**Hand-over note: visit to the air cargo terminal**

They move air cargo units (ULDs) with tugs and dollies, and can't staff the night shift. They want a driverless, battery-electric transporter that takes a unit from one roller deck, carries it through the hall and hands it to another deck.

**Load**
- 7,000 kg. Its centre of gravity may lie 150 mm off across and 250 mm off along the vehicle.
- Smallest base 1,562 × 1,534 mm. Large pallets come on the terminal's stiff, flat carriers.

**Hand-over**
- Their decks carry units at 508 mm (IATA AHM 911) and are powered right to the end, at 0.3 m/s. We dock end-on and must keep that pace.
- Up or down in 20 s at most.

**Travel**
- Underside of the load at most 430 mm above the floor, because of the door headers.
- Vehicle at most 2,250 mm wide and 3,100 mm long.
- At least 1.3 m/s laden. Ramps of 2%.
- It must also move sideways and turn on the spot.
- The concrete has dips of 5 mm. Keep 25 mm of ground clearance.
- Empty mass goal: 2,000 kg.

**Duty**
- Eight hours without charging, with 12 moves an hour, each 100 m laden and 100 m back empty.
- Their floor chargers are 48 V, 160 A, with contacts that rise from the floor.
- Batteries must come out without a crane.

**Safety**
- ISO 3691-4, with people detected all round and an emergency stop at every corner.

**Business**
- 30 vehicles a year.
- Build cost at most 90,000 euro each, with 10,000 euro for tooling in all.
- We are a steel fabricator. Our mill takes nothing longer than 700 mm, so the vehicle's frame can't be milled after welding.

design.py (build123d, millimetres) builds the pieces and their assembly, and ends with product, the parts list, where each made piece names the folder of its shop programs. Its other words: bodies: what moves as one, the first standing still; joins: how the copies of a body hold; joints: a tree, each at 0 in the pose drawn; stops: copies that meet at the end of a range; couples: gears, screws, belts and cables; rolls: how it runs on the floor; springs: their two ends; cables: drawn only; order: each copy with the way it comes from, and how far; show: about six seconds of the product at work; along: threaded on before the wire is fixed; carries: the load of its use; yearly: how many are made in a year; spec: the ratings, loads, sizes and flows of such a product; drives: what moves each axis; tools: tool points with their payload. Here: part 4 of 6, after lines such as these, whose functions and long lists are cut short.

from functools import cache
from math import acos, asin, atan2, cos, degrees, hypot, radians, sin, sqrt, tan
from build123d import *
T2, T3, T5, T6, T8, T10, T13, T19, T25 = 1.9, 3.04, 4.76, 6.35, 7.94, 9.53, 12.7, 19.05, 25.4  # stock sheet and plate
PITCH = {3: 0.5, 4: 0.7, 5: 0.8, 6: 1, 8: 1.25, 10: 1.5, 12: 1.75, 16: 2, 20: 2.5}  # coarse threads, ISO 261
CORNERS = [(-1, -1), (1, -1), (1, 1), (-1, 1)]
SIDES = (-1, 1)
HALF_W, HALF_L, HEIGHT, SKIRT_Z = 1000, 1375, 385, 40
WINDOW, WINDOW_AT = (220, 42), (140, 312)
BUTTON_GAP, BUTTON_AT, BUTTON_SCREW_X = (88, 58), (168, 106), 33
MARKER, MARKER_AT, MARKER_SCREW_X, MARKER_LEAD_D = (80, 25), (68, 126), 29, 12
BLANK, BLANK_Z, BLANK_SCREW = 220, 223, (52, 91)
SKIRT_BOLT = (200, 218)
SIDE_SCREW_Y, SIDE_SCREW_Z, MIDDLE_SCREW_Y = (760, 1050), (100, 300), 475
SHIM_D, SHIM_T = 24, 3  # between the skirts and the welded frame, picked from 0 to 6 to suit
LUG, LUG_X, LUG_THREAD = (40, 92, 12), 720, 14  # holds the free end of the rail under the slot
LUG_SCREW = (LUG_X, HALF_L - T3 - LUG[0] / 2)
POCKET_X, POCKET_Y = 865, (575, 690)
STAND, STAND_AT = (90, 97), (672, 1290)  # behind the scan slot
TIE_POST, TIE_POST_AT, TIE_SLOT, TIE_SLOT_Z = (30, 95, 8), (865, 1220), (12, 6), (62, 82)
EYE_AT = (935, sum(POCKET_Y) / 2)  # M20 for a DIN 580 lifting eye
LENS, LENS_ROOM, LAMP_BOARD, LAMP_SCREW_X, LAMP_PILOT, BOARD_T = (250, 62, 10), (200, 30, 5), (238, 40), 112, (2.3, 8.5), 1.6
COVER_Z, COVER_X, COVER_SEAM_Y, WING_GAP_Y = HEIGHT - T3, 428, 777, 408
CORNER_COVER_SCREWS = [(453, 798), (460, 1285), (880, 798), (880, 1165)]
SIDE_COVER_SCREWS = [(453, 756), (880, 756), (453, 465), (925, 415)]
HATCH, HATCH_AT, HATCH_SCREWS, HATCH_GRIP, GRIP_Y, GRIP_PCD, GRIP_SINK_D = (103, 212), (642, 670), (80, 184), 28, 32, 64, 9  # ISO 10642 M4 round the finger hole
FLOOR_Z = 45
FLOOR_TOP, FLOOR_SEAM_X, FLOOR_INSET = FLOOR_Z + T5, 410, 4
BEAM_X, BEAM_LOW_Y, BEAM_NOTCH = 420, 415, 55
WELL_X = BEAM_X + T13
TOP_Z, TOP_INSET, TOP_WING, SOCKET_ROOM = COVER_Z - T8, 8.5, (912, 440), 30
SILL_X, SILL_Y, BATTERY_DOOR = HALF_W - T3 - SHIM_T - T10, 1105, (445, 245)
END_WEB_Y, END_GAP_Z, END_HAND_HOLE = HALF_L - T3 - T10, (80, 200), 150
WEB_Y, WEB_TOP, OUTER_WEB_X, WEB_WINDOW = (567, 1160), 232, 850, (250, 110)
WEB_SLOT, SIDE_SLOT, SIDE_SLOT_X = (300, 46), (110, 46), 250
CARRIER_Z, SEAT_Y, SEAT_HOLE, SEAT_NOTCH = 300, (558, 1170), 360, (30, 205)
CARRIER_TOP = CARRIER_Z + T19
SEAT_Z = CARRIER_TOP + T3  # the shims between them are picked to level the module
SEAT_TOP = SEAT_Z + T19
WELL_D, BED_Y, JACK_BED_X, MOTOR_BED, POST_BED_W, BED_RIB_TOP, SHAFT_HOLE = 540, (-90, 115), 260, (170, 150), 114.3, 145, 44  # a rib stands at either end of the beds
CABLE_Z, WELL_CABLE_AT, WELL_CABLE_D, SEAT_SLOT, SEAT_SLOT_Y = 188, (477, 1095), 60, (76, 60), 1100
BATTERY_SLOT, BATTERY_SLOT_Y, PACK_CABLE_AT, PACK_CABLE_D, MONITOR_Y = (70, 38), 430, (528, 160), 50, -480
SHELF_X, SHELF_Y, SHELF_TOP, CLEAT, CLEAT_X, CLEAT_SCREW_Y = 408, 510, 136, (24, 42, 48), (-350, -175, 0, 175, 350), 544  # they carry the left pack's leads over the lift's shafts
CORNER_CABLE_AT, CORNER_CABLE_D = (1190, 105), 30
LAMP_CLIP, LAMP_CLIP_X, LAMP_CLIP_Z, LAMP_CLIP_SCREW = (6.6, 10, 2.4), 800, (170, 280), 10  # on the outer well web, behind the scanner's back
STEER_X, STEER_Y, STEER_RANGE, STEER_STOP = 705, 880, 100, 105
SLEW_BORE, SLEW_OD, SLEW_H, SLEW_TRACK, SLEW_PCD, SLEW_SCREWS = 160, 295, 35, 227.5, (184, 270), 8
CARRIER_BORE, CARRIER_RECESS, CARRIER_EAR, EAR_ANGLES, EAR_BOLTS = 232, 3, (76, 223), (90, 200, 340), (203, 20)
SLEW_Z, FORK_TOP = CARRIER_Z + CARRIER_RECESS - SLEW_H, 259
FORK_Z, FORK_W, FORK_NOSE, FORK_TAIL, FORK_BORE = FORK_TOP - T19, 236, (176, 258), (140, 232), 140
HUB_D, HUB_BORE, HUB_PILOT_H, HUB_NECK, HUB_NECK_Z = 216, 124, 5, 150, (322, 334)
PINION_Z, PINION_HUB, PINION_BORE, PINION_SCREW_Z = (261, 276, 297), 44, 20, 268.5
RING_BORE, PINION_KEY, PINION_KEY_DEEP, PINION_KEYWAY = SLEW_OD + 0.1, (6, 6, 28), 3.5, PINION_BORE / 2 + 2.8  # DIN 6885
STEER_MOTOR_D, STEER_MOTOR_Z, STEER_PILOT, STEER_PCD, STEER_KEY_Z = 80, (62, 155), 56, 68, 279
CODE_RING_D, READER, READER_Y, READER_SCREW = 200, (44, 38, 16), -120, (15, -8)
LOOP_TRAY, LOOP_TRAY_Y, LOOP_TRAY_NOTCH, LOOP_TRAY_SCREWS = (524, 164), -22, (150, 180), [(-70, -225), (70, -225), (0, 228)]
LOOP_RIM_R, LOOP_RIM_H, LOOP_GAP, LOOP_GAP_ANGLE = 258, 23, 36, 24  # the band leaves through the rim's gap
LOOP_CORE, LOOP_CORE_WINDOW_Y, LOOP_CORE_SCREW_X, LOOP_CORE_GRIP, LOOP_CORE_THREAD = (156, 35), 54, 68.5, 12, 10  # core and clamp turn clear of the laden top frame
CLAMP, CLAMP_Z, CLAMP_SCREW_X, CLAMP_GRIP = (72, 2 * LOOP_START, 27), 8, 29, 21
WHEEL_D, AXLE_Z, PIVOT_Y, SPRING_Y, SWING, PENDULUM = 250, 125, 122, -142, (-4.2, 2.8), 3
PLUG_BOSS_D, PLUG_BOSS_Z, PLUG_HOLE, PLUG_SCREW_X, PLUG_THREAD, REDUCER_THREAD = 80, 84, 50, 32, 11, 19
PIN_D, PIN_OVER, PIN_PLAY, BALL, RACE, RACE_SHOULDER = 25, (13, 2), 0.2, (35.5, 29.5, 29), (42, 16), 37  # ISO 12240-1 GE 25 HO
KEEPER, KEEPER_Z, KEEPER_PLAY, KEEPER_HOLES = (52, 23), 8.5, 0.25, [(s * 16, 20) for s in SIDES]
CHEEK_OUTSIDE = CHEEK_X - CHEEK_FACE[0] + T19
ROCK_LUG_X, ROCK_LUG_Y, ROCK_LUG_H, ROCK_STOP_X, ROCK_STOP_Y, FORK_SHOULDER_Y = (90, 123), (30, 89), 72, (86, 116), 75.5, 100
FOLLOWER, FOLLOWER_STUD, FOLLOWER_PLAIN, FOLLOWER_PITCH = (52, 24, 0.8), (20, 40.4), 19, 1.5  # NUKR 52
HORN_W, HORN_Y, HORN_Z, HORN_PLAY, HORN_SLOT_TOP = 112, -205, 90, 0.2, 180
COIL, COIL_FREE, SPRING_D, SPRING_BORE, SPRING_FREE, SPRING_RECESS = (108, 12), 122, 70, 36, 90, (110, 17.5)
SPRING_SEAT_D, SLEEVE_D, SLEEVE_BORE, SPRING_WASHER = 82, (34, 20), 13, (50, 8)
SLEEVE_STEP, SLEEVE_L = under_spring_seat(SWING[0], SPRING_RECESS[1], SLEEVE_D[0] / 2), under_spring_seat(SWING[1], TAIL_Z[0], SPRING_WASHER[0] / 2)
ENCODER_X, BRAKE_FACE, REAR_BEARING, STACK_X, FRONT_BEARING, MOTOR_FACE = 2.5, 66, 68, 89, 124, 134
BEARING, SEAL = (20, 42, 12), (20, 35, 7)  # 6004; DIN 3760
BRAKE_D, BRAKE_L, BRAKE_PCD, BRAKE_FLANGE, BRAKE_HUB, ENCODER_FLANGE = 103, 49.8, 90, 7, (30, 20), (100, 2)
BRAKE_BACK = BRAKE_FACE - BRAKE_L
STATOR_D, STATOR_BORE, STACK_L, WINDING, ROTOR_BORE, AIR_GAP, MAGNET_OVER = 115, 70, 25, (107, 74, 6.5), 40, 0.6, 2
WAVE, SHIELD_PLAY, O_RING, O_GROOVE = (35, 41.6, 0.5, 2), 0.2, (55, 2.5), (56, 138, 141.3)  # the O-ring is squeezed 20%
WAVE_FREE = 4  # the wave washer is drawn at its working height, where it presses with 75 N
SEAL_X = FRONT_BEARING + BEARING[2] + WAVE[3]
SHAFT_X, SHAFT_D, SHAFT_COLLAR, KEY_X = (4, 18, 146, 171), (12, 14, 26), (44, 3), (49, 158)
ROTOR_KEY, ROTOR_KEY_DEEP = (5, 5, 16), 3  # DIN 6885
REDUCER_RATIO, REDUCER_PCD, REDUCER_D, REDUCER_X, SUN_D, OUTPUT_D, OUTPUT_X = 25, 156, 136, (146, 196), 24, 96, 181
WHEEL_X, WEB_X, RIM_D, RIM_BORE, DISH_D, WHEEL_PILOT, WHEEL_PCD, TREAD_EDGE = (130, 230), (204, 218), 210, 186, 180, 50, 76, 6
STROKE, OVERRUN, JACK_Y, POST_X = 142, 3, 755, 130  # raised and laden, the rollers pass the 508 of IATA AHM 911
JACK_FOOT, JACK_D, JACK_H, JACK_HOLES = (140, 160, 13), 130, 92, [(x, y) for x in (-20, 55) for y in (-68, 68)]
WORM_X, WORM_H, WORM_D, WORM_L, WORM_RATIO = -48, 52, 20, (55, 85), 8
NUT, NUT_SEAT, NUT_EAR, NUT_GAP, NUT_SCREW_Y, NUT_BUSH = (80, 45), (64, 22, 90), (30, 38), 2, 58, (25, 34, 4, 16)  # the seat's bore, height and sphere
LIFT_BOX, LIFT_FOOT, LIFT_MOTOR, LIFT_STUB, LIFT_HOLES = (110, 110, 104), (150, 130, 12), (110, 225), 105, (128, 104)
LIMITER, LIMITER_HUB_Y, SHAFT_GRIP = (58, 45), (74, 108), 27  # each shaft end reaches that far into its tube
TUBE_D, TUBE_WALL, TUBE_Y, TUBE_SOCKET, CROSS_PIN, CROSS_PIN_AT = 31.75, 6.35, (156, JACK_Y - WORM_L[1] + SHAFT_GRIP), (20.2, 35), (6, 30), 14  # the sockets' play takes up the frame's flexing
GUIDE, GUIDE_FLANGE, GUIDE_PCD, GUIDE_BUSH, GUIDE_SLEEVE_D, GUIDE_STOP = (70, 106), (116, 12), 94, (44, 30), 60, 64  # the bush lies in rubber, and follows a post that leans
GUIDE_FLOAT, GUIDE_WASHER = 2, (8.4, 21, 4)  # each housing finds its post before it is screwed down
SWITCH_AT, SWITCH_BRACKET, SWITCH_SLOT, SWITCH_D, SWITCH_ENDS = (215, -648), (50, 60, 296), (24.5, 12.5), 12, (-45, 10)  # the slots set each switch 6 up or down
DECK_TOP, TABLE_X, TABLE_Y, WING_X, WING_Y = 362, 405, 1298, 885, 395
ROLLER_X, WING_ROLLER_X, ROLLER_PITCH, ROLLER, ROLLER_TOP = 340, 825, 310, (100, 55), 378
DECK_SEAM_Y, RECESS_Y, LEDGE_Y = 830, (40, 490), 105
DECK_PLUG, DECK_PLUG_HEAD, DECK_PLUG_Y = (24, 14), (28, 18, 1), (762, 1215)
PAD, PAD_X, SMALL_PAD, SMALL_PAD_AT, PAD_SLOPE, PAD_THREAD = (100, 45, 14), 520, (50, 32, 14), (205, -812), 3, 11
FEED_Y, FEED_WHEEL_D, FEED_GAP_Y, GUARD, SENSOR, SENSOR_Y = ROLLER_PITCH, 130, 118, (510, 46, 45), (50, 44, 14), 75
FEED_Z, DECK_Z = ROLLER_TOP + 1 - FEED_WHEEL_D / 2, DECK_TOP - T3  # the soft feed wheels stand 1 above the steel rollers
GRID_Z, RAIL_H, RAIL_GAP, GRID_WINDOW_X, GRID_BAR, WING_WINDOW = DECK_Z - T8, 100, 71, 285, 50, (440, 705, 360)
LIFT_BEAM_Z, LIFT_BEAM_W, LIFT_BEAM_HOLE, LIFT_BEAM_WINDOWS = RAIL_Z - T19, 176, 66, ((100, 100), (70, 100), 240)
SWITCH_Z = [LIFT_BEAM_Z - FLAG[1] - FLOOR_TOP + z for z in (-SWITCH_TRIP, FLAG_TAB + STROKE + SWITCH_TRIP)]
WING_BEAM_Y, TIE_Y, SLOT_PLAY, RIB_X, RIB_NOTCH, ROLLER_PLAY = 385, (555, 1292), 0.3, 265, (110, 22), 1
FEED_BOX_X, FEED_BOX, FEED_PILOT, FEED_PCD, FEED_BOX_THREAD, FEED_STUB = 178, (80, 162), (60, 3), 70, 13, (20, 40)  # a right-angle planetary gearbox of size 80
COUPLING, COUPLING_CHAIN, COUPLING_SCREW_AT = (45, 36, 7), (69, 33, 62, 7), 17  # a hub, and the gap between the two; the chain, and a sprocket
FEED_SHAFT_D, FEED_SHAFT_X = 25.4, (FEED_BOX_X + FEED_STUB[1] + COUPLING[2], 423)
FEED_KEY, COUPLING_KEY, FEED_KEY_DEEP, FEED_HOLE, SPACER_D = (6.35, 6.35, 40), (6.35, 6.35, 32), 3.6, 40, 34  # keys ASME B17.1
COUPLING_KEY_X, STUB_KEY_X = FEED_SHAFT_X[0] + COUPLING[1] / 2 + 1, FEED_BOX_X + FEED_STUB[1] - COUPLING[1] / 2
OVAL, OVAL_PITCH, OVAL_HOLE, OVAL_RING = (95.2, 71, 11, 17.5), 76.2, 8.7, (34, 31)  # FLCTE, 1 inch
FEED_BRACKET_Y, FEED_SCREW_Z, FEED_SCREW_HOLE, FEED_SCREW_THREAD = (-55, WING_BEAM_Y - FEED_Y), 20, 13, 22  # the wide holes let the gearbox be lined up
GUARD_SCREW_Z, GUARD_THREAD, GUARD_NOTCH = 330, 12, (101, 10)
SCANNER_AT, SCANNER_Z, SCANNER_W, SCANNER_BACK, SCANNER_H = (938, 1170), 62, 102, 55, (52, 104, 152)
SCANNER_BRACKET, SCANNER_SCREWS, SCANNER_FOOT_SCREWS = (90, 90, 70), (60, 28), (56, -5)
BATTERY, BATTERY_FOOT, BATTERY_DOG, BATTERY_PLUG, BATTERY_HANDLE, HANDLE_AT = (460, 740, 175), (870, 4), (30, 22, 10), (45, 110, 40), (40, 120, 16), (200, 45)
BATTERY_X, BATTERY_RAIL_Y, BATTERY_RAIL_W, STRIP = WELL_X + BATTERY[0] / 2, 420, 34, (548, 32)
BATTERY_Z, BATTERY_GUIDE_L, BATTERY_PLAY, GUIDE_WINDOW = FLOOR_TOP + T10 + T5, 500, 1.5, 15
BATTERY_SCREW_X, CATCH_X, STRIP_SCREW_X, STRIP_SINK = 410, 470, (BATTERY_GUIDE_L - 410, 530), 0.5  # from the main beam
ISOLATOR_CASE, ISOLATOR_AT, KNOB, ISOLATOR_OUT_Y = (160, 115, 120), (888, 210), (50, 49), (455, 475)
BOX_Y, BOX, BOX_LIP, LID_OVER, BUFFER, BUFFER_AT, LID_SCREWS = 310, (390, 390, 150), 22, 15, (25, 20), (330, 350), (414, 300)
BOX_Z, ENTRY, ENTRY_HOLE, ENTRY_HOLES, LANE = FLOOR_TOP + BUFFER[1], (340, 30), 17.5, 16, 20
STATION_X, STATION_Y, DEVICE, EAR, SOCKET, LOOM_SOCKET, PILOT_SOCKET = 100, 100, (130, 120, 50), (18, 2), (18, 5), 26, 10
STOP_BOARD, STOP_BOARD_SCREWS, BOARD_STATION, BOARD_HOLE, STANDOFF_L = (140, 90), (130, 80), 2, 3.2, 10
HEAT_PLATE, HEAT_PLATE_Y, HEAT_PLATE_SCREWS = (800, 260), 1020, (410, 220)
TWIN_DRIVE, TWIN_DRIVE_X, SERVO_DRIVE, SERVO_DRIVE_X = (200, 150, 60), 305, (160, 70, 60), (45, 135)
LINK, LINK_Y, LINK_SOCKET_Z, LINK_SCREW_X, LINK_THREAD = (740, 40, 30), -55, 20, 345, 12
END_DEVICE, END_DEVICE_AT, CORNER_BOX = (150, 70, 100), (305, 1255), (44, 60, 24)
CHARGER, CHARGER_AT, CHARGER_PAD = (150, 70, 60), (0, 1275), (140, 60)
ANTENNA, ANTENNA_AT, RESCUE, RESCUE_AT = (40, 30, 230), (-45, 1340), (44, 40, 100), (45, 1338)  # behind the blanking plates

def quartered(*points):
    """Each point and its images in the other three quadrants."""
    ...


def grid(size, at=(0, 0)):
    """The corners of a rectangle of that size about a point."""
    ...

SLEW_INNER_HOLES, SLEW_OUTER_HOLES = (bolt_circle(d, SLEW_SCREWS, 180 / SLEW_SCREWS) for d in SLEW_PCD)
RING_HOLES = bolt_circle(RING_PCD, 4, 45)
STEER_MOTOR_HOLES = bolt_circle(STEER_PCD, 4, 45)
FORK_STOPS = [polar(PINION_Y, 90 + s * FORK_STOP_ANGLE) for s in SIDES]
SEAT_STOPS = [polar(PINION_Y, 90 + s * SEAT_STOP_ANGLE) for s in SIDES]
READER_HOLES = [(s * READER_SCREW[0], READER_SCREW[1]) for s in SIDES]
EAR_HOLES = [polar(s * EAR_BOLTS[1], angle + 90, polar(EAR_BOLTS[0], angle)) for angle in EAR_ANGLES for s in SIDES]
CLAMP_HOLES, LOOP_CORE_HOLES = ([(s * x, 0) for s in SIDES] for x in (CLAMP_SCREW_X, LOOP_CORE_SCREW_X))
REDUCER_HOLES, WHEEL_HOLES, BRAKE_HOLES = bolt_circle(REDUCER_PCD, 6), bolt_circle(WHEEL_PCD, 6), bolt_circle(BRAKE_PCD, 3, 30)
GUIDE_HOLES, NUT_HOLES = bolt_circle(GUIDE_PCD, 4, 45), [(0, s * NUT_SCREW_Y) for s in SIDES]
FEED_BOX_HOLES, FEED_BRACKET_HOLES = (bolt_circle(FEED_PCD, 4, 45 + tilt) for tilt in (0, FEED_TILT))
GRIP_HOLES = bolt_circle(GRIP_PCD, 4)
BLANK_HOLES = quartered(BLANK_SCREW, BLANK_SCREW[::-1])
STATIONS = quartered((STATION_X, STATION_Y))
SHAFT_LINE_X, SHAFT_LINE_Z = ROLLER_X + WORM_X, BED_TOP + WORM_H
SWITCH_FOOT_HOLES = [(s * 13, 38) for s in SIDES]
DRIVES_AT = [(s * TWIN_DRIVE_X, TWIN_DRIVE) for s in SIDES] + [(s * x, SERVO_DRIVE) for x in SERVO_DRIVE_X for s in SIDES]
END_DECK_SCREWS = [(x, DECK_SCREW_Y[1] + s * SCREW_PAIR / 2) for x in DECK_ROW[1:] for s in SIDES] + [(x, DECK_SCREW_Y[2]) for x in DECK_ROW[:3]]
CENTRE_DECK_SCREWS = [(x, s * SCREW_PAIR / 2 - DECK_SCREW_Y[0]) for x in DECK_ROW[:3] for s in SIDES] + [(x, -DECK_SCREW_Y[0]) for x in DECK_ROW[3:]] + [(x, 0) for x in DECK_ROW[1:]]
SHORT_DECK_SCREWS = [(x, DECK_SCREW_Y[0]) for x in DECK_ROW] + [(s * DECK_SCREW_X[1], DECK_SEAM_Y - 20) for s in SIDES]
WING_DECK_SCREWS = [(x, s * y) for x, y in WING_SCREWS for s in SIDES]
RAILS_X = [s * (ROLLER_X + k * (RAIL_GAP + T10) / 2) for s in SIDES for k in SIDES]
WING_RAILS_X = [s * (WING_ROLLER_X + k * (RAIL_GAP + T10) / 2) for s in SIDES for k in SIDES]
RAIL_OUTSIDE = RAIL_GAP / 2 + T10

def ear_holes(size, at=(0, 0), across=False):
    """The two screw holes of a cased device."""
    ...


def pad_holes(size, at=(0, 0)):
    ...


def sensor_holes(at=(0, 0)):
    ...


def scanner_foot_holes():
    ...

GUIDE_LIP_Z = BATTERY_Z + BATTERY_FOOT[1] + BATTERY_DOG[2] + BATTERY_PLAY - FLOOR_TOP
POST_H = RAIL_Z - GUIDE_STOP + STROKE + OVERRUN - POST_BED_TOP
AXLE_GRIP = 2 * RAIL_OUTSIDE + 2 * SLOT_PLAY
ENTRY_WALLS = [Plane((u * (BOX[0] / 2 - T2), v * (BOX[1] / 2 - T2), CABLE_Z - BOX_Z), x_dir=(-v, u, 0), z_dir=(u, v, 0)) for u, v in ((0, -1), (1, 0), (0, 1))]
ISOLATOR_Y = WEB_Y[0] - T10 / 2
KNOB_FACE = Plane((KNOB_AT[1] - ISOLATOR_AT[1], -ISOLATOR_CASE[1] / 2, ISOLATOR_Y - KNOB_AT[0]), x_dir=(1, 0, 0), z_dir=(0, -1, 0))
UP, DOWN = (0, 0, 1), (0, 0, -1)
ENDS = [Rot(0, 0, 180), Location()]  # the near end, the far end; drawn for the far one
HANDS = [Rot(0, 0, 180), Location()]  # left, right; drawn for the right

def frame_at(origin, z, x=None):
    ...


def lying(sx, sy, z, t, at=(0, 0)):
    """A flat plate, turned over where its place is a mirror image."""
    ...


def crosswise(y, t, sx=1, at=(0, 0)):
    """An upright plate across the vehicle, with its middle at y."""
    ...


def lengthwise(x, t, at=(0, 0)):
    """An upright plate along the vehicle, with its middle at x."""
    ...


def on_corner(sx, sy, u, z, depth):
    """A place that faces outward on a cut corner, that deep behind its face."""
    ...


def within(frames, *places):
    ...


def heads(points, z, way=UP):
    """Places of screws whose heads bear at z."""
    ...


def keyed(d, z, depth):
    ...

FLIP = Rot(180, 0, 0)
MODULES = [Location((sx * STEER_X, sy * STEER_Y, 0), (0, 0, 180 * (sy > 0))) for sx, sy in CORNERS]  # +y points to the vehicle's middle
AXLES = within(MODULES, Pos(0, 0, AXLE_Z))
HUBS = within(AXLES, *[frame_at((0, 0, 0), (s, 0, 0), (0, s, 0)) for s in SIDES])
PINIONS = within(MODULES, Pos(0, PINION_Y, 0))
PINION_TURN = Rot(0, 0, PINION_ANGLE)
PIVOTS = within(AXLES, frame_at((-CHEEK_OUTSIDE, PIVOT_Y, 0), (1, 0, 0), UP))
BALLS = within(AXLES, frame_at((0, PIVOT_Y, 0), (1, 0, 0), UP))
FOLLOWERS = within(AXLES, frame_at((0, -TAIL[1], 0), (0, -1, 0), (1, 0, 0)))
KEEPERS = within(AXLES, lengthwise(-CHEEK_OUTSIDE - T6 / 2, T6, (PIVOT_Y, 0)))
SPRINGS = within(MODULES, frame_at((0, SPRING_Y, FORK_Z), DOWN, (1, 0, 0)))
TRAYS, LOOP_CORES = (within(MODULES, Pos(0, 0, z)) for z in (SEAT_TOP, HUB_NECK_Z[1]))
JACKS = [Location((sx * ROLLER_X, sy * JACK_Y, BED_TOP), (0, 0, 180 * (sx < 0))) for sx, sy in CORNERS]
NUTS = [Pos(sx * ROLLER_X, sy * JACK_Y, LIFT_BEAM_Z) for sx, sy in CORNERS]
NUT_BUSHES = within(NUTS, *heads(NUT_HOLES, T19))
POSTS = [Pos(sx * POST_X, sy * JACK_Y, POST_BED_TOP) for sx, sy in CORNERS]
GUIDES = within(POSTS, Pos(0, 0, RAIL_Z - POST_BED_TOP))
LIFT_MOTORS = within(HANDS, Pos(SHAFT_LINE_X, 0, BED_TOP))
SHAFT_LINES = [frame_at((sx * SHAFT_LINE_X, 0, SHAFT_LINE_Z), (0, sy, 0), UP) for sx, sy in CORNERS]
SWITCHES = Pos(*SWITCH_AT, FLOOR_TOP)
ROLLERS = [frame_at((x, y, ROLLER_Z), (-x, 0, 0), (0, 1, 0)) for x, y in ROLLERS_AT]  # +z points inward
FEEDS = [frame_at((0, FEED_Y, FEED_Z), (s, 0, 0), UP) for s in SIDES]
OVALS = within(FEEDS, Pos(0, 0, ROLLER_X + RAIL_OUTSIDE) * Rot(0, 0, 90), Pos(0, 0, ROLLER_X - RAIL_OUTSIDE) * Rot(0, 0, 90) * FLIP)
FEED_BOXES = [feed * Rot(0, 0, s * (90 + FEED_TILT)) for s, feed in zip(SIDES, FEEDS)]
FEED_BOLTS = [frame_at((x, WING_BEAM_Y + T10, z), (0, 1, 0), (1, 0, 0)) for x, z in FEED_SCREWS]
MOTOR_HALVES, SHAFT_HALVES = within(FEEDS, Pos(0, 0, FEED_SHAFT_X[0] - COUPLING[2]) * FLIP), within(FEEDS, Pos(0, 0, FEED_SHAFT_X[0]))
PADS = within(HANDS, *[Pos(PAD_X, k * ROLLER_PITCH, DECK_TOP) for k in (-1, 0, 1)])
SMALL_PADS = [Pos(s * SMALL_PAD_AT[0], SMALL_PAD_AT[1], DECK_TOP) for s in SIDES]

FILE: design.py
SENSORS = [Pos(s * ROLLER_X, SENSOR_Y, DECK_Z) for s in SIDES]
HATCHES = [Location((sx * HATCH_AT[0], sy * HATCH_AT[1], COVER_Z), (0, 0, 180 * (sy > 0))) for sx, sy in CORNERS]
GRIPS = within(HATCHES, Pos(0, GRIP_Y, -T5))
SCANNERS = [frame_at((sx * SCANNER_AT[0], sy * SCANNER_AT[1], 0), UP, (sx, sy, 0)) for sx, sy in CORNERS]
BUTTONS = [on_corner(sx, sy, *BUTTON_AT, T3 - T2) for sx, sy in CORNERS]
MARKERS = [on_corner(sx, sy, *MARKER_AT, 0) for sx, sy in CORNERS]
WINDOWS = [on_corner(sx, sy, *WINDOW_AT, T3) for sx, sy in CORNERS]
CORNER_BOXES = [frame_at((sx * STAND_AT[0], sy * (STAND_AT[1] - T5 / 2), FLOOR_TOP + STAND[1] / 2), (0, -sy, 0), (sy, 0, 0)) for sx, sy in CORNERS]
LAMP_CLIPS = [frame_at((sx * LAMP_CLIP_X, sy * (WEB_Y[1] + T10 / 2), z), (0, sy, 0), (sx, 0, 0)) for sx, sy in CORNERS for z in LAMP_CLIP_Z]
END_FACES = within(ENDS, frame_at((0, HALF_L, 0), (0, 1, 0), (-1, 0, 0)))
SIDE_FACES = within(HANDS, frame_at((HALF_W, 0, 0), (1, 0, 0), (0, 1, 0)))
SIDE_SCREWS = within(SIDE_FACES, *heads([(s * y, z) for y in (MIDDLE_SCREW_Y, *SIDE_SCREW_Y) for s in SIDES for z in SIDE_SCREW_Z], 0))

BOXES = [Pos(0, s * BOX_Y, BOX_Z) for s in SIDES]  # control box, power box
BAYS = within(BOXES, *[Pos(x, y, T2) for x, y in STATIONS])
BOARD_BAY, CASE_BAYS = BAYS[BOARD_STATION], BAYS[:BOARD_STATION] + BAYS[BOARD_STATION + 1:]
ISOLATOR_SEAT = frame_at((ISOLATOR_AT[0], ISOLATOR_Y, ISOLATOR_AT[1]), (0, -1, 0), UP)
HEAT_PLATES = within(ENDS, Pos(0, HEAT_PLATE_Y, FLOOR_TOP))
DRIVE_SEATS = within(HEAT_PLATES, *[Location((x, 0, T6), (0, 0, 90)) for x, _ in DRIVES_AT])  # at each end: twin, twin, inner, inner, outer, outer
LINKS = within(HEAT_PLATES, Pos(0, LINK_Y, T6 + TWIN_DRIVE[2]))
END_DEVICES = [within(ENDS, Location((s * END_DEVICE_AT[0], END_DEVICE_AT[1], FLOOR_TOP), (0, 0, 180))) for s in SIDES]
CHARGING, AERIALS, RESCUES = Pos(*CHARGER_AT, FLOOR_TOP), within(ENDS, Pos(*ANTENNA_AT, FLOOR_TOP)), within(ENDS, Pos(*RESCUE_AT, FLOOR_TOP))
LIMITS = [SWITCHES * frame_at((0, 0, z), (0, -1, 0), (1, 0, 0)) for z in SWITCH_Z]
BATTERIES = within(HANDS, Pos(BATTERY_X, 0, BATTERY_Z))
BATTERY_RAILS = [Location((sx * WELL_X, sy * BATTERY_RAIL_Y, FLOOR_TOP), (0, 0, 180 * (sx < 0))) for sx, sy in CORNERS]
CASED = ["Navigation computer", "Radio", "Safety controller", "Distributor", "Converter", "Contactor", "Bus bar"]

PLACES = {
    "Centre floor": [Pos(0, 0, FLOOR_TOP - T6)],
    "Side floor": within(HANDS, Pos(0, 0, FLOOR_Z)),
    "Main beam": [lengthwise(s * (BEAM_X + T13 / 2), T13) for s in SIDES],
    "Centre web": [crosswise(s * y, T10) for y in WEB_Y for s in SIDES],
    "Bed rib": [crosswise(s * (JACK_Y + y + k * T10 / 2), T10) for s in SIDES for k, y in zip(SIDES, BED_Y)],
    "Lead shelf": [Pos(0, 0, SHELF_TOP - T5)],
    "Lead cleat": [Pos(x, 0, SHELF_TOP) for x in CLEAT_X],
    "Cleat screw": heads([(x, CLEAT_SCREW_Y) for x in CLEAT_X], SHELF_TOP + CLEAT[2]),
    "Lamp clip": LAMP_CLIPS,
    "Clip screw": within(LAMP_CLIPS, Pos(LAMP_CLIP_SCREW, 0, LAMP_CLIP[2])),
    "Battery rail": BATTERY_RAILS,
    "Battery guide": [Location((sx * (WELL_X + BATTERY_GUIDE_L / 2), sy * BATTERY_RAIL_Y, FLOOR_TOP), (0, 0, 180 * (sy < 0))) for sx, sy in CORNERS],
    "Slide strip": within(BATTERY_RAILS, Pos(0, 0, T10)),
    "Strip screw": within(BATTERY_RAILS, *heads([(x, 0) for x in STRIP_SCREW_X], T10 + T5 - STRIP_SINK)),
    "Catch screw": within(BATTERY_RAILS, Pos(CATCH_X, 0, GUIDE_LIP_Z + T5)),
    "Inner well web": [crosswise(sy * WEB_Y[0], T10, sx) for sx, sy in CORNERS],
    "Outer well web": [crosswise(sy * WEB_Y[1], T10, sx) for sx, sy in CORNERS],
    "Sill": [lengthwise(s * (SILL_X + T10 / 2), T10) for s in SIDES],
    "End web": [crosswise(s * (END_WEB_Y + T10 / 2), T10) for s in SIDES],
    "Seat": [lying(sx, -sy, SEAT_Z, T19, (STEER_X, -STEER_Y)) for sx, sy in CORNERS],
    "Pocket": [Location((sx * POCKET_X, sy * EYE_AT[1], SEAT_TOP), (0, 0, 180 * (sx < 0))) for sx, sy in CORNERS],
    "Top frame": within(HANDS, Pos(0, 0, TOP_Z)),
    "Jack bed": [lying(sx, sy, SKIRT_Z, T13, (ROLLER_X, JACK_Y)) for sx, sy in CORNERS],
    "Post bed": [Location((sx * POST_X, sy * JACK_Y, FLOOR_TOP), (0, 0, 180 * (sy < 0))) for sx, sy in CORNERS],
    "Motor bed": within(LIFT_MOTORS, Pos(0, 0, -T13)),
    "Corner post": [on_corner(sx, sy, 0, 0, T3 + T5 * (sx != sy)) * Rot(0, 180 * (sx == sy), 0) for sx, sy in CORNERS],
    "Plug stand": within(CORNER_BOXES, Pos(0, 0, -T5)),
    "Tie post": [crosswise(sy * TIE_POST_AT[1], T5, sx, (TIE_POST_AT[0], FLOOR_TOP)) for sx, sy in CORNERS],
    "End skirt": ENDS,
    "Skirt lug": within(ENDS, *[lengthwise(s * LUG_X, T13, (LUG_SCREW[1], FLOOR_TOP + SHIM_T)) for s in SIDES]),
    "Lug screw": heads(quartered(LUG_SCREW), FLOOR_Z, DOWN),
    "Skirt shim": within(SIDE_SCREWS, Pos(0, 0, -T3 - SHIM_T)) + heads(quartered(LUG_SCREW), FLOOR_TOP),
    "Side skirt": HANDS[:1],
    "Switch skirt": HANDS[1:],
    "Right corner rail": ENDS,
    "Left corner rail": ENDS,
    "Blanking plate": within(END_FACES, Pos(0, BLANK_Z, -T3)),
    "Blank screw": within(END_FACES, *heads([(x, BLANK_Z + z) for x, z in BLANK_HOLES], 0)),
    "Skirt bolt": within(END_FACES, *heads([(s * SKIRT_BOLT[0], SKIRT_BOLT[1]) for s in SIDES], 2)),
    "Skirt washer": within(END_FACES, *heads([(s * SKIRT_BOLT[0], SKIRT_BOLT[1]) for s in SIDES], 0)),
    "Side screw": SIDE_SCREWS,
    "Right corner cover": within(ENDS, Pos(0, 0, COVER_Z)),
    "Left corner cover": within(ENDS, Pos(0, 0, COVER_Z)),
    "Side cover": within(HANDS, Pos(0, 0, COVER_Z)),
    "Hatch": HATCHES,
    "Hatch ring": within(HATCHES, Pos(0, 0, -T6)),
    "Grip ring": GRIPS,
    "Grip screw": within(GRIPS, *heads(GRIP_HOLES, T5 + T3)),
    "Cover screw": heads(quartered(*CORNER_COVER_SCREWS, *SIDE_COVER_SCREWS), HEIGHT),
    "Hatch screw": within(HATCHES, *heads(grid(HATCH_SCREWS), T3)),
    "Signal window": WINDOWS,
    "Lamp board": within(WINDOWS, Pos(0, 0, -LENS[2] - BOARD_T)),
    "Lamp screw": within(WINDOWS, *heads([(s * LAMP_SCREW_X, 0) for s in SIDES], -LENS[2] - BOARD_T, DOWN)),
    "Button plate": within(BUTTONS, Pos(0, 0, -T2)),
    "Button screw": within(BUTTONS, *heads([(s * BUTTON_SCREW_X, 0) for s in SIDES], 0)),
    "Stop body": BUTTONS,
    "Stop head": BUTTONS,
    "Stop nut": within(BUTTONS, Pos(0, 0, 2 - T2)),
    "Stop contacts": BUTTONS,
    "Marker lamp": MARKERS,
    "Marker screw": within(MARKERS, *heads([(s * MARKER_SCREW_X, 0) for s in SIDES], 3)),
    "Scanner bracket": within(SCANNERS, Pos(0, 0, FLOOR_TOP)),
    "Scanner base": within(SCANNERS, Pos(0, 0, SCANNER_Z)),
    "Scanner head": within(SCANNERS, Pos(0, 0, SCANNER_Z)),
    "Scanner screw": within(SCANNERS, *[frame_at((-SCANNER_BACK - T6, s * SCANNER_SCREWS[0] / 2, SCANNER_Z + SCANNER_SCREWS[1]), (-1, 0, 0)) for s in SIDES]),
    "Bracket screw": heads([(sx * x, sy * y) for sx, sy in CORNERS for x, y in scanner_foot_holes()], FLOOR_Z, DOWN),
    "Fork plate": within(MODULES, Pos(0, 0, FORK_Z)),
    "Fork cheek": within(AXLES, lengthwise(CHEEK_OUTSIDE - T19 / 2, T19, (PIVOT_Y, 0))),
    "Keeper cheek": within(AXLES, lengthwise(T19 / 2 - CHEEK_OUTSIDE, T19, (PIVOT_Y, 0))),
    "Horn": within(MODULES, crosswise(HORN_Y - T19 / 2, T19)),
    "Rocking stop": within(AXLES, *[crosswise(ROCK_STOP_Y, T19, s) for s in SIDES]),
    "Pinion guard": within(PINIONS, Pos(0, 0, FORK_TOP)),
    "Steering hub": MODULES,
    "Slewing outer ring": within(MODULES, Pos(0, 0, SLEW_Z)),
    "Slewing inner ring": within(MODULES, Pos(0, 0, SLEW_Z)),
    "Fork screw": within(MODULES, *heads(SLEW_INNER_HOLES, FORK_Z, DOWN)),
    "Ring carrier": within(MODULES, Pos(0, 0, CARRIER_Z)),
    "Seat screw": within(MODULES, *heads(SLEW_OUTER_HOLES, CARRIER_TOP)),
    "Carrier shim": within(MODULES, *[Rot(0, 0, angle) * Pos(EAR_BOLTS[0], 0, CARRIER_TOP) for angle in EAR_ANGLES]),
    "Carrier bolt": within(MODULES, *heads(EAR_HOLES, SEAT_TOP)),
    "Loop tray": TRAYS,
    "Loop tray screw": within(TRAYS, *heads(LOOP_TRAY_SCREWS, T8)),
    "Loop rim": [tray * Pos(0, LOOP_TRAY_Y, T8) * Rot(0, 0, -LOOP_GAP_ANGLE if sx == sy else 180 + LOOP_GAP_ANGLE) for tray, (sx, sy) in zip(TRAYS, CORNERS)],
    "Loop core": LOOP_CORES,
    "Core screw": within(LOOP_CORES, *heads(LOOP_CORE_HOLES, LOOP_CORE_GRIP)),
    "Cable clamp": within(LOOP_CORES, Pos(0, 0, CLAMP_Z)),
    "Clamp screw": within(LOOP_CORES, *heads(CLAMP_HOLES, CLAMP_Z + CLAMP_GRIP)),
    "Clamp nut": within(LOOP_CORES, *heads(CLAMP_HOLES, 0, DOWN)),
    "Ring gear": within(MODULES, Pos(0, 0, CARRIER_Z - T19)),
    "Ring screw": within(MODULES, *heads(RING_HOLES, CARRIER_TOP)),
    "Steering pinion": within(PINIONS, PINION_TURN),
    "Steering gearmotor": PINIONS,
    "Steering output": within(PINIONS, PINION_TURN),
    "Pinion key": within(PINIONS, PINION_TURN * keyed(PINION_BORE, STEER_KEY_Z, PINION_KEY_DEEP)),
    "Pinion screw": within(PINIONS, PINION_TURN * frame_at((0, PINION_HUB / 2, PINION_SCREW_Z), (0, 1, 0))),
    "Gearmotor screw": within(PINIONS, *heads(STEER_MOTOR_HOLES, FORK_TOP)),
    "Fork stop": within(MODULES, *heads(FORK_STOPS, FORK_Z)),
    "Seat stop": within(MODULES, *heads(SEAT_STOPS, SEAT_TOP, DOWN)),
    "Angle ring": within(MODULES, Pos(0, 0, HUB_NECK_Z[0])),
    "Angle reader": within(MODULES, Pos(0, READER_Y, CARRIER_TOP)),
    "Reader screw": within(MODULES, *heads([(x, READER_Y + y) for x, y in READER_HOLES], CARRIER_TOP + READER[2])),
    "Axle housing": AXLES,
    "Pivot ball": BALLS,
    "Pivot race": BALLS,
    "Pivot circlip": within(BALLS, Pos(0, 0, RACE[1] / 2 + 0.05)),
    "Pivot spacer": within(BALLS, *[side * Pos(0, 0, (BALL[2] + PIN_PLAY) / 2) for side in (FLIP, Pos())]),
    "Follower stud": FOLLOWERS,
    "Follower roller": FOLLOWERS,
    "Pivot pin": PIVOTS,
    "Keeper plate": KEEPERS,
    "Keeper screw": within(KEEPERS, *heads(KEEPER_HOLES, 0, DOWN)),
    "Spring seat": SPRINGS,
    "Coil spring": SPRINGS,
    "Spring sleeve": within(SPRINGS, Pos(0, 0, T8)),
    "Axle spring": within(SPRINGS, Pos(0, 0, T8)),
    "Spring washer": within(SPRINGS, Pos(0, 0, T8 + SLEEVE_L)),
    "Spring screw": within(SPRINGS, Pos(0, 0, T8 + SLEEVE_L + SPRING_WASHER[1])),
    "Axle plug": within(AXLES, Pos(0, 0, PLUG_BOSS_Z)),
    "Plug screw": within(AXLES, *heads([(s * PLUG_SCREW_X, 0) for s in SIDES], PLUG_BOSS_Z + 4)),
    "Motor housing": HUBS,
    "Stator": within(HUBS, Pos(0, 0, STACK_X)),
    "Rotor": within(HUBS, Pos(0, 0, STACK_X - MAGNET_OVER)),
    "Rotor shaft": HUBS,
    "Bearing inner ring": within(HUBS, Pos(0, 0, REAR_BEARING), Pos(0, 0, FRONT_BEARING)),
    "Bearing outer ring": within(HUBS, Pos(0, 0, REAR_BEARING), Pos(0, 0, FRONT_BEARING)),
    "End shield": HUBS,
    "Wave washer": within(HUBS, Pos(0, 0, FRONT_BEARING + BEARING[2])),
    "Pilot O-ring": within(HUBS, Pos(0, 0, sum(O_GROOVE[1:]) / 2)),
    "Shaft seal": within(HUBS, Pos(0, 0, SEAL_X)),
    "Rotor key": within(HUBS, *[keyed(SHAFT_D[1], z, ROTOR_KEY_DEEP) for z in KEY_X]),
    "Brake": within(HUBS, Pos(0, 0, BRAKE_FACE) * FLIP),
    "Brake disc": within(HUBS, Pos(0, 0, BRAKE_FACE - BRAKE_FLANGE) * FLIP),
    "Encoder": HUBS,
    "Encoder ring": within(HUBS, Pos(0, 0, SHAFT_X[0])),
    "Brake screw": within(HUBS, *heads(BRAKE_HOLES, BRAKE_BACK - ENCODER_FLANGE[1], DOWN)),
    "Reducer case": HUBS,
    "Reducer sun": HUBS,
    "Reducer output": HUBS,
    "Reducer screw": within(HUBS, *heads(REDUCER_HOLES, REDUCER_X[0])),
    "Wheel hub": HUBS,
    "Tread": HUBS,
    "Wheel screw": within(HUBS, *heads(WHEEL_HOLES, WEB_X[1])),
    "Jack case": JACKS,
    "Jack worm": within(JACKS, frame_at((WORM_X, 0, WORM_H), (0, 1, 0), UP)),
    "Jack screw": JACKS,
    "Jack nut": NUTS,
    "Nut seat": NUTS,
    "Safety nut": NUTS,
    "Foot screw": within(JACKS, *heads(JACK_HOLES, JACK_FOOT[2])),
    "Nut bush": NUT_BUSHES,
    "Nut washer": within(NUT_BUSHES, Pos(0, 0, NUT_BUSH[2])),
    "Nut screw": within(NUT_BUSHES, Pos(0, 0, NUT_BUSH[2] + 3)),
    "Lift gearmotor": LIFT_MOTORS,
    "Lift output": within(LIFT_MOTORS, frame_at((0, 0, WORM_H), (0, 1, 0), UP)),
    "Lift motor screw": within(LIFT_MOTORS, *heads(grid(LIFT_HOLES), LIFT_FOOT[2])),
    "Torque limiter": SHAFT_LINES,
    "Connecting shaft": within(SHAFT_LINES, Pos(0, 0, TUBE_Y[0])),
    "Cross pin": [Pos(sx * SHAFT_LINE_X, sy * y, SHAFT_LINE_Z + CROSS_PIN[1] / 2) for sx, sy in CORNERS for y in (LIMITER_HUB_Y[0] + CROSS_PIN_AT, TUBE_Y[0] + CROSS_PIN_AT, TUBE_Y[1] - CROSS_PIN_AT)],
    "Guide post": POSTS,
    "Post screw": within(POSTS, Pos(0, 0, -T25) * FLIP),
    "Post cap": within(POSTS, Pos(0, 0, POST_H)),
    "Cap screw": within(POSTS, Pos(0, 0, POST_H + T13)),
    "Guide housing": GUIDES,
    "Guide sleeve": within(GUIDES, Pos(0, 0, -GUIDE[1])),
    "Guide bush": within(GUIDES, Pos(0, 0, -GUIDE[1])),
    "Guide washer": within(GUIDES, *heads(GUIDE_HOLES, GUIDE_FLANGE[1])),
    "Guide screw": within(GUIDES, *heads(GUIDE_HOLES, GUIDE_FLANGE[1] + GUIDE_WASHER[2])),
    "Switch bracket": [SWITCHES],
    "Switch screw": within([SWITCHES], *heads(SWITCH_FOOT_HOLES, T5)),
    "Limit switch": LIMITS,
    "Switch nut": within(LIMITS, Pos(0, 0, -T5 / 2) * FLIP, Pos(0, 0, T5 / 2)),
    "Switch flag": [lengthwise(SWITCH_AT[0], T13, (LIFT_BEAM_W / 2 - JACK_Y, LIFT_BEAM_Z))],
    "Table grid": [Pos(0, 0, GRID_Z)],
    "Wing grid": within(HANDS, Pos(0, 0, GRID_Z)),
    "Roller rail": [lengthwise(x, T10) for x in RAILS_X],
    "Wing rail": [lengthwise(x, T10) for x in WING_RAILS_X],
    "Wing beam": [crosswise(s * (WING_BEAM_Y + T10 / 2), T10) for s in SIDES],
    "Table tie": [crosswise(s * y, T10) for y in TIE_Y for s in SIDES],
    "Lift rib": [crosswise(s * DECK_SEAM_Y, T10) for s in SIDES],
    "Inner lift rib": [crosswise(s * (2 * JACK_Y - DECK_SEAM_Y), T10) for s in SIDES],
    "Lift beam": [Pos(0, s * JACK_Y, LIFT_BEAM_Z) for s in SIDES],
    "End deck": within(ENDS, Pos(0, 0, DECK_Z)),
    "Centre deck": [Pos(0, 0, DECK_Z)],
    "Short deck": [Pos(0, 0, DECK_Z)],
    "Wing deck": within(HANDS, Pos(0, 0, DECK_Z)),
    "Deck screw": heads(CENTRE_DECK_SCREWS + SHORT_DECK_SCREWS + quartered(*END_DECK_SCREWS, *WING_DECK_SCREWS), DECK_TOP),
    "Deck plug": heads([(0, s * y) for y in DECK_PLUG_Y for s in SIDES], DECK_TOP),
    "Pad": PADS,
    "Small pad": SMALL_PADS,
    "Pad screw": within(PADS, *heads(pad_holes(PAD), -T3, DOWN)) + within(SMALL_PADS, *heads(pad_holes(SMALL_PAD), -T3, DOWN)),
    "Roller": ROLLERS,
    "Roller sleeve": ROLLERS,
    "Roller axle": within(ROLLERS, Pos(0, 0, -RAIL_OUTSIDE)),
    "Roller circlip": within(ROLLERS, Pos(0, 0, AXLE_GRIP - RAIL_OUTSIDE + 0.05)),
    "Feed shaft": FEEDS,
    "Feed wheel": within(FEEDS, Pos(0, 0, ROLLER_X)),
    "Feed spacer": within(FEEDS, Pos(0, 0, ROLLER_X + ROLLER[1] / 2), Pos(0, 0, ROLLER_X - ROLLER[1] / 2) * FLIP),
    "Feed key": within(FEEDS, keyed(FEED_SHAFT_D, ROLLER_X, FEED_KEY_DEEP)),
    "Coupling key": within(FEEDS, keyed(FEED_SHAFT_D, COUPLING_KEY_X, FEED_KEY_DEEP)),
    "Output key": within(FEEDS, keyed(FEED_STUB[0], STUB_KEY_X, PINION_KEY_DEEP)),
    "Flange unit": OVALS,
    "Flange insert": OVALS,
    "Flange screw": within(OVALS, *heads([(s * OVAL_PITCH / 2, 0) for s in SIDES], OVAL[2])),
    "Feed gearmotor": FEED_BOXES,
    "Feed motor": FEED_BOXES,
    "Feed output": FEEDS,
    "Feed bracket": [lengthwise(s * (FEED_BOX_X + T19 / 2), T19, (FEED_Y, FEED_Z)) for s in SIDES],
    "Gearbox screw": within(FEED_BOXES, *heads(FEED_BOX_HOLES, FEED_BOX_X + T19)),
    "Motor coupling": MOTOR_HALVES,
    "Shaft coupling": SHAFT_HALVES,
    "Coupling screw": [half * frame_at((-d / 2 - 12, 0, COUPLING_SCREW_AT), (-1, 0, 0), UP) for pair in zip(MOTOR_HALVES, SHAFT_HALVES) for half, d in zip(pair, (FEED_STUB[0], FEED_SHAFT_D))],
    "Feed washer": FEED_BOLTS,
    "Feed screw": within(FEED_BOLTS, Pos(0, 0, 2.5)),
    "Feed guard": [Pos(0, FEED_Y + FEED_BRACKET_Y[0], 0)],
    "Guard screw": heads([(s * (FEED_BOX_X + T19 / 2), FEED_Y + FEED_BRACKET_Y[0] - T3) for s in SIDES], GUARD_SCREW_Z, (0, -1, 0)),
    "Load sensor": SENSORS,
    "Sensor screw": within(SENSORS, *heads(sensor_holes(), SENSOR[2] - 5)),
    "Battery": BATTERIES,
    "Battery screw": within(BATTERY_RAILS, Pos(BATTERY_SCREW_X, 0, T10 + T5 + BATTERY_FOOT[1])),
    "Buffer": within(BOXES, *heads(grid(BUFFER_AT), -BUFFER[1])),
    "Box tray": BOXES,
    "Tray screw": within(BOXES, *heads(grid(BUFFER_AT), T2)),
    "Box lid": within(BOXES, Pos(0, 0, BOX[2])),
    "Lid screw": within(BOXES, *heads(grid(LID_SCREWS), BOX[2] + T2)),
    "Entry plate": within(BOXES, *map(Location, ENTRY_WALLS)),
    "Seat grommet": [Location((x, y, SEAT_Z), (0, 0, 90)) for x, y in quartered((WELL_CABLE_AT[0], SEAT_SLOT_Y))],
    "Beam grommet": [lengthwise(s * (BEAM_X + T13 / 2), T13, (k * WELL_CABLE_AT[1], CABLE_Z)) for s in SIDES for k in SIDES],
    "Pack grommet": [lengthwise(s * (BEAM_X + T13 / 2), T13, PACK_CABLE_AT) for s in SIDES],
    "Corner grommet": [lengthwise(s * (BEAM_X + T13 / 2), T13, at) for s in SIDES for at in (*((k * CORNER_CABLE_AT[0], CORNER_CABLE_AT[1]) for k in SIDES), (MONITOR_Y, CABLE_Z))],
    "Battery grommet": [lengthwise(BEAM_X + T13 / 2, T13, (BATTERY_SLOT_Y, CABLE_Z))],
    "Web grommet": [crosswise(s * y, T10, at=(0, CABLE_Z)) for y in WEB_Y for s in SIDES],
    "Side grommet": [crosswise(sy * y, T10, sx, (SIDE_SLOT_X, CABLE_Z)) for y in WEB_Y for sx, sy in CORNERS],

    "Clinch nut": within(BOXES, *heads(grid(LID_SCREWS), BOX[2] - T2, DOWN)) + within(CASE_BAYS, *heads(ear_holes(DEVICE), -T2, DOWN)),
    "Standoff": within([BOARD_BAY], *heads(grid(STOP_BOARD_SCREWS), -T2)),
    "Stop board": [BOARD_BAY * Pos(0, 0, STANDOFF_L - T2)],
    "Board screw": within([BOARD_BAY], *heads(grid(STOP_BOARD_SCREWS), STANDOFF_L - T2 + BOARD_T)),
    **{name: [bay] for name, bay in zip(CASED, CASE_BAYS)},
    "Main switch": [ISOLATOR_SEAT],
    "Switch knob": [ISOLATOR_SEAT * Location(KNOB_FACE)],
    "Heat plate": HEAT_PLATES,
    "Plate screw": within(HEAT_PLATES, *heads(grid(HEAT_PLATE_SCREWS), T6)),
    "Twin drive": DRIVE_SEATS[:2] + DRIVE_SEATS[6:8],
    "Lift drive": DRIVE_SEATS[2:4],
    "Servo drive": DRIVE_SEATS[4:6] + DRIVE_SEATS[8:],
    "Near drive link": LINKS[:1],
    "Far drive link": LINKS[1:],
    "Link screw": within(LINKS, *heads([(s * LINK_SCREW_X, 0) for s in SIDES], LINK[2])),
    "Safety module": END_DEVICES[0],
    "Braking resistor": END_DEVICES[1],
    "Corner box": CORNER_BOXES,
    "Corner box screw": within(CORNER_BOXES, *heads(ear_holes(CORNER_BOX), EAR[1])),
    "Device screw": [place for seats, size in ((CASE_BAYS, DEVICE), (DRIVE_SEATS[:2] + DRIVE_SEATS[6:8], TWIN_DRIVE), (DRIVE_SEATS[2:6] + DRIVE_SEATS[8:], SERVO_DRIVE), (END_DEVICES[0] + END_DEVICES[1], END_DEVICE),
                                               ([CHARGING], CHARGER), (AERIALS, ANTENNA), (RESCUES, RESCUE), ([ISOLATOR_SEAT], ISOLATOR_CASE))
                     for place in within(seats, *heads(ear_holes(size), EAR[1]))],
    "Charging contacts": [CHARGING],
    "Antenna": AERIALS,
    "Rescue socket": RESCUES,
}

# ---------------------------------------------------------------- what each piece is

S355, SHEET, C45, ALU, IRON, ACETAL = "structural steel S355", "mild steel S235", "steel C45", "aluminium 6061-T6", "ductile iron", "acetal (POM)"
GEAR_STEEL, PINION_STEEL, STAINLESS, SOFT_ALU, LENS_PLASTIC, POLYPROPYLENE, PETG = "alloy steel 42CrMo4", "case-hardening steel 16MnCr5", "stainless steel 304", "aluminium 5052-H32", "PC", "PP", "PETG"
WHITE, BLACK, GREY, ZINC, BLACKENED = "#ecebe6 paint", "#26282a paint", "dark grey paint", "zinc steel", "blackened steel"
TRACTION_MOTOR = "frameless servo motor 115 x 25, 48 V, 3.6 N m at 3000 rpm, 9 N m peak, with thermistor"
REDUCER = "planetary wheel reducer 25:1, oil-filled, taper roller output bearings for 20 kN, 250 N m"
BRAKE = "spring-applied brake 8 N m, 24 V, bore 14, 103 x 49.8, flange"
MOTOR_ENCODER = "safety kit encoder, bore 12, 5 V"
SLEWING_RING = "four-point slewing ring bearing 160 x 295 x 35, sealed, static 300 kN"
STEERING_DRIVE = "servo gearmotor 48 V 0.5 kW with brake and encoder, planetary 80:1, 115 N m, 165 N m peak, 37.5 rpm, 5 kN on the shaft"
ANGLE_ENCODER = "magnetic encoder ring and reader 200, bore 150, absolute"
JACK = "worm gear screw jack 50 kN, gearbox 8:1, lead screw Tr 60 x 9 with self-aligning travelling nut and safety nut"
LIFT_DRIVE = "servo gearmotor 48 V 2.5 kW with brake and absolute encoder, bevel 6:1, two shaft ends, 46 N m, 110 N m peak, 500 rpm"
FEED_DRIVE = "servo gearmotor 48 V 1 kW with brake and encoder, right-angle planetary 40:1, size 80, shaft 20, 110 N m, 176 N m peak, 50 rpm"
FEED_COUPLING = "roller chain coupling 4014, keyed bores 20 and 1 inch, 200 N m"
LOAD_ROLLER = "steel load roller 100 x 55, bore 30, with two needle bearings, 5,100 kg"
PIVOT_BEARING = "spherical plain bearing GE 25 HO-2RS, 25 x 42 x 29, sealed, maintenance-free, static 240 kN"
CAM_FOLLOWER = "cam follower bearing NUKR 52, stud M20 x 1.5, sealed, static 37 kN"
FLANGE_UNIT = "two-bolt flanged bearing unit FLCTE, shaft 1 inch, bolts 76.2 apart, with locking collar"
STOP_BUTTON = "emergency stop button 22 mm, 30 mm head, twist release, 2 NC"
ISOLATOR = "lockable two-pole battery isolator 48 V 400 A for two packs, with a 315 A main fuse and two pilot contacts"
SCANNER = "safety laser scanner 24 V 8 W, 270 degrees"


def made(name, material, finish):
    return {"folder": name.lower().replace(" ", "_"), "material": material, "finish": finish}


def unit(name, material, finish, grams, threads=None):
    return {"bought": name, "material": material, "finish": finish, "grams": grams, **({"threads": threads} if threads else {})}


def thread(d, start, end, male=False, pitch=None):
    return {"male": male, "d": d, "pitch": pitch or PITCH[d], "from": start, "to": end}


def tapped(d, points, z0, z1):
    return [thread(d, (x, y, z0), (x, y, z1)) for x, y in points]


PIECES = {
    "Centre floor": made("Centre floor", S355, WHITE),
    "Side floor": made("Side floor", S355, WHITE),
    "Main beam": made("Main beam", S355, WHITE),
    "Centre web": made("Centre web", S355, WHITE),
    "Bed rib": made("Bed rib", S355, WHITE),
    "Lead shelf": made("Lead shelf", S355, WHITE),
    "Lead cleat": unit("split cable cleat for cables of 17, 17 and 5", "PA6", "black plastic", 38),
    "Cleat screw": {"bought": "ISO4762 M5x55"},
    "Lamp clip": unit("P-clip for a 4 mm cable, hole 4.5", "PA6", "black plastic", 0.5),
    "Clip screw": {"bought": "ISO7380 M4x8", "finish": ZINC},
    "Battery rail": made("Battery rail", S355, WHITE),
    "Battery guide": made("Battery guide", S355, WHITE),
    "Slide strip": made("Slide strip", ACETAL, "#e9e9df plastic"),
    "Strip screw": {"bought": "ISO10642 M5x10", "finish": ZINC},
    "Catch screw": {"bought": "ISO4017 M8x12", "finish": ZINC},
    "Inner well web": made("Inner well web", S355, WHITE),
    "Outer well web": made("Outer well web", S355, WHITE),
    "Sill": made("Sill", S355, WHITE),
    "End web": made("End web", S355, WHITE),
    "Seat": made("Seat", S355, WHITE),
    "Pocket": made("Pocket", S355, WHITE),
    "Top frame": made("Top frame", S355, WHITE),
    "Jack bed": made("Jack bed", S355, WHITE),
    "Post bed": made("Post bed", S355, WHITE),
    "Motor bed": made("Motor bed", S355, WHITE),
    "Corner post": made("Corner post", S355, WHITE),
    "Plug stand": made("Plug stand", S355, WHITE),
    "Tie post": made("Tie post", S355, WHITE),
    "End skirt": made("End skirt", SHEET, WHITE),
    "Skirt lug": made("Skirt lug", SHEET, WHITE),
    "Lug screw": {"bought": "ISO7380 M6x16", "finish": ZINC},
    "Skirt shim": unit("self-adhesive shim washer 6.6 x 24 x 3", "steel", "zinc steel", 9.8),
    "Side skirt": made("Side skirt", SHEET, WHITE),
    "Switch skirt": made("Switch skirt", SHEET, WHITE),
    "Right corner rail": made("Right corner rail", SHEET, WHITE),
    "Left corner rail": made("Left corner rail", SHEET, WHITE),
    "Blanking plate": made("Blanking plate", ACETAL, "#ecebe6 plastic"),
    "Blank screw": {"bought": "ISO7380 M6x12", "finish": ZINC},
    "Skirt bolt": {"bought": "ISO4017 M8x16", "finish": ZINC},
    "Skirt washer": unit("large washer ISO 7093 M8 x 24", "steel", "zinc steel", 6),
    "Side screw": {"bought": "ISO7380 M6x16", "finish": ZINC},
    "Right corner cover": made("Right corner cover", SHEET, BLACK),
    "Left corner cover": made("Left corner cover", SHEET, BLACK),
    "Side cover": made("Side cover", SHEET, BLACK),
    "Hatch": made("Hatch", SHEET, BLACK),
    "Hatch ring": made("Hatch ring", SHEET, BLACK),
    "Grip ring": made("Grip ring", SHEET, BLACK),
    "Grip screw": {"bought": "ISO10642 M4x8", "finish": ZINC},
    "Cover screw": {"bought": "ISO10642 M5x10", "finish": ZINC},
    "Hatch screw": {"bought": "ISO10642 M5x10", "finish": ZINC},
    "Signal window": made("Signal window", LENS_PLASTIC, "#3a3232 plastic"),
    "Lamp board": made("Lamp board", "FR4", "white"),
    "Lamp screw": {"bought": "TAPPING 2.9x9.5"},
    "Button plate": made("Button plate", STAINLESS, "stainless steel"),
    "Button screw": {"bought": "ISO7380 M4x8", "finish": ZINC},
    "Stop body": unit(STOP_BUTTON, "pa6", "yellow plastic", 14, [thread(22, (0, 0, -13), (0, 0, -0.5), True, 1.5)]),
    "Stop head": unit(STOP_BUTTON, "pa6", "red plastic", 9),
    "Stop nut": unit(STOP_BUTTON, "pa6", "grey plastic", 4, [thread(22, (0, 0, -8), (0, 0, -2), pitch=1.5)]),
    "Stop contacts": unit(STOP_BUTTON, "pa6", "grey plastic", 28),
    "Marker lamp": unit("LED marker lamp 24 V 1 W, 80 x 25", "PC", "#8d949c plastic", 15),
    "Marker screw": {"bought": "ISO7380 M4x12", "finish": ZINC},
    "Scanner bracket": made("Scanner bracket", SHEET, BLACK),
    "Scanner base": unit(SCANNER, "aluminium", "#e6c619 paint", 700, [thread(5, (-SCANNER_BACK, s * SCANNER_SCREWS[0] / 2, SCANNER_SCREWS[1]), (10 - SCANNER_BACK, s * SCANNER_SCREWS[0] / 2, SCANNER_SCREWS[1])) for s in SIDES]),
    "Scanner head": unit(SCANNER, "PC", "black plastic", 500),
    "Scanner screw": {"bought": "ISO4762 M5x14"},
    "Bracket screw": {"bought": "ISO7380 M6x12", "finish": ZINC},
    "Fork plate": made("Fork plate", S355, GREY),
    "Fork cheek": made("Fork cheek", S355, GREY),
    "Keeper cheek": made("Keeper cheek", S355, GREY),
    "Horn": made("Horn", S355, GREY),
    "Rocking stop": made("Rocking stop", S355, GREY),
    "Pinion guard": made("Pinion guard", SHEET, GREY),
    "Steering hub": made("Steering hub", S355, BLACKENED),
    "Slewing outer ring": unit(SLEWING_RING, "bearing steel", "ground steel", 6500, tapped(12, SLEW_OUTER_HOLES, SLEW_H, 0)),
    "Slewing inner ring": unit(SLEWING_RING, "bearing steel", "ground steel", 4900, tapped(12, SLEW_INNER_HOLES, 0, SLEW_H)),
    "Fork screw": {"bought": "ISO4762 M12x50"},
    "Ring carrier": made("Ring carrier", S355, BLACKENED),
    "Seat screw": {"bought": "ISO4762 M12x40"},
    "Carrier shim": made("Carrier shim", STAINLESS, "stainless steel"),
    "Carrier bolt": {"bought": "ISO4017 M12x40", "finish": ZINC},
    "Loop tray": made("Loop tray", POLYPROPYLENE, "#d8d8d0 plastic"),
    "Loop tray screw": {"bought": "ISO10642 M5x16", "finish": ZINC},
    "Loop rim": made("Loop rim", POLYPROPYLENE, "#d8d8d0 plastic"),
    "Loop core": made("Loop core", PETG, "#d8d8d0 plastic"),
    "Core screw": {"bought": "ISO4762 M5x20"},
    "Cable clamp": unit("split cable clamp with rubber jaws, for a band of cables 44 x 16", "PA6", "black plastic", 22),
    "Clamp screw": {"bought": "ISO4762 M5x40"},
    "Clamp nut": {"bought": "ISO4032 M5", "finish": ZINC},
    "Ring gear": made("Ring gear", GEAR_STEEL, "steel"),
    "Ring screw": {"bought": "ISO4762 M10x35"},
    "Steering pinion": made("Steering pinion", PINION_STEEL, "steel"),
    "Steering gearmotor": unit(STEERING_DRIVE, "steel and aluminium", "#c0281e paint", 5200, tapped(6, STEER_MOTOR_HOLES, FORK_Z, FORK_Z - 14)),
    "Steering output": unit(STEERING_DRIVE, "steel", "bright steel", 400),
    "Pinion key": unit("parallel key DIN6885 A 6 x 6 x 28, steel C45", "steel C45", "bright steel", 7.5),
    "Pinion screw": {"bought": "ISO4026 M6x12"},
    "Gearmotor screw": {"bought": "ISO4762 M6x30"},
    "Fork stop": made("Stop pin", S355, GREY),
    "Seat stop": made("Stop pin", S355, WHITE),
    "Angle ring": unit(ANGLE_ENCODER, "steel", "blackened steel", 1100),
    "Angle reader": unit(ANGLE_ENCODER, "aluminium", "black plastic", 60),
    "Reader screw": {"bought": "ISO4762 M5x25"},
    "Axle housing": made("Axle housing", IRON, GREY),
    "Pivot ball": unit(PIVOT_BEARING, "bearing steel", "ground steel", 85),
    "Pivot race": unit(PIVOT_BEARING, "bearing steel", "blackened steel", 55),
    "Pivot circlip": {**unit("bore circlip DIN 472 42 x 1.75, groove 44.5 x 1.85", "spring steel", "blackened spring steel", 5.4), "flexible": True},
    "Pivot spacer": unit("spacer ring 25 x 32 x 2, hardened", "steel", "bright steel", 4.9),
    "Follower stud": unit(CAM_FOLLOWER, "bearing steel", "bright steel", 280, [thread(FOLLOWER_STUD[0], (0, 0, -FOLLOWER_PLAIN), (0, 0, -FOLLOWER_STUD[1]), True, FOLLOWER_PITCH)]),
    "Follower roller": unit(CAM_FOLLOWER, "bearing steel", "ground steel", 180),
    "Pivot pin": made("Pivot pin", GEAR_STEEL, "ground steel"),
    "Keeper plate": made("Keeper plate", SHEET, ZINC),
    "Keeper screw": {"bought": "ISO4762 M6x16"},
    "Spring seat": made("Spring seat", S355, ZINC),
    "Coil spring": unit(f"coil compression spring, wire {COIL[1]}, outer {COIL[0]}, free length {COIL_FREE}, 3 active coils, ends closed and ground, 80 N/mm", "spring steel", "#2d5c9a paint", 1200),
    "Spring sleeve": made("Spring sleeve", C45, ZINC),
    "Axle spring": unit(f"polyurethane compression spring {SPRING_D} x {SPRING_BORE} x {SPRING_FREE}, 92 Shore A, 660 N/mm", "polyurethane rubber", "#d9772b rubber", 310),
    "Spring washer": unit("heavy washer M12 x 50 x 8", "steel", "zinc steel", 115),
    "Spring screw": {"bought": "ISO4762 M12x180"},
    "Axle plug": unit("twin motor connector with brake and encoder contacts, keyed, 48 V, 2 x 80 A", "PBT", "black plastic", 120),
    "Plug screw": {"bought": "ISO4762 M4x12"},
    "Motor housing": made("Motor housing", ALU, "aluminium"),
    "Stator": unit(TRACTION_MOTOR, "laminated steel and copper", "copper", 1500),
    "Rotor": unit(TRACTION_MOTOR, "steel with neodymium magnets", "nickel", 540),
    "Rotor shaft": made("Rotor shaft", C45, "steel"),
    "Bearing inner ring": {"bought": "BEARING 6004"},
    "Bearing outer ring": {"bought": "BEARING 6004"},
    "End shield": made("End shield", C45, BLACKENED),
    "Wave washer": {**unit(f"wave spring washer for bearing 6004, 41.6 x 35 x 0.5, free height {WAVE_FREE}, 75 N", "spring steel", "bright steel", 1.6), "flexible": True},
    "Pilot O-ring": {"bought": "ORING 55x2.5", "material": "rubber NBR"},
    "Shaft seal": unit("rotary shaft seal 20 x 35 x 7, type A, nbr", "rubber", "black rubber", 10),
    "Rotor key": unit("parallel key DIN6885 A 5 x 5 x 16, steel C45", "steel C45", "bright steel", 2.93),
    "Brake": unit(BRAKE, "mild steel S235", "zinc steel", 1750),
    "Brake disc": unit(BRAKE, "steel hub, aluminium disc with linings", "black linings", 144),
    "Encoder": unit(MOTOR_ENCODER, "aluminium", "black plastic", 80),
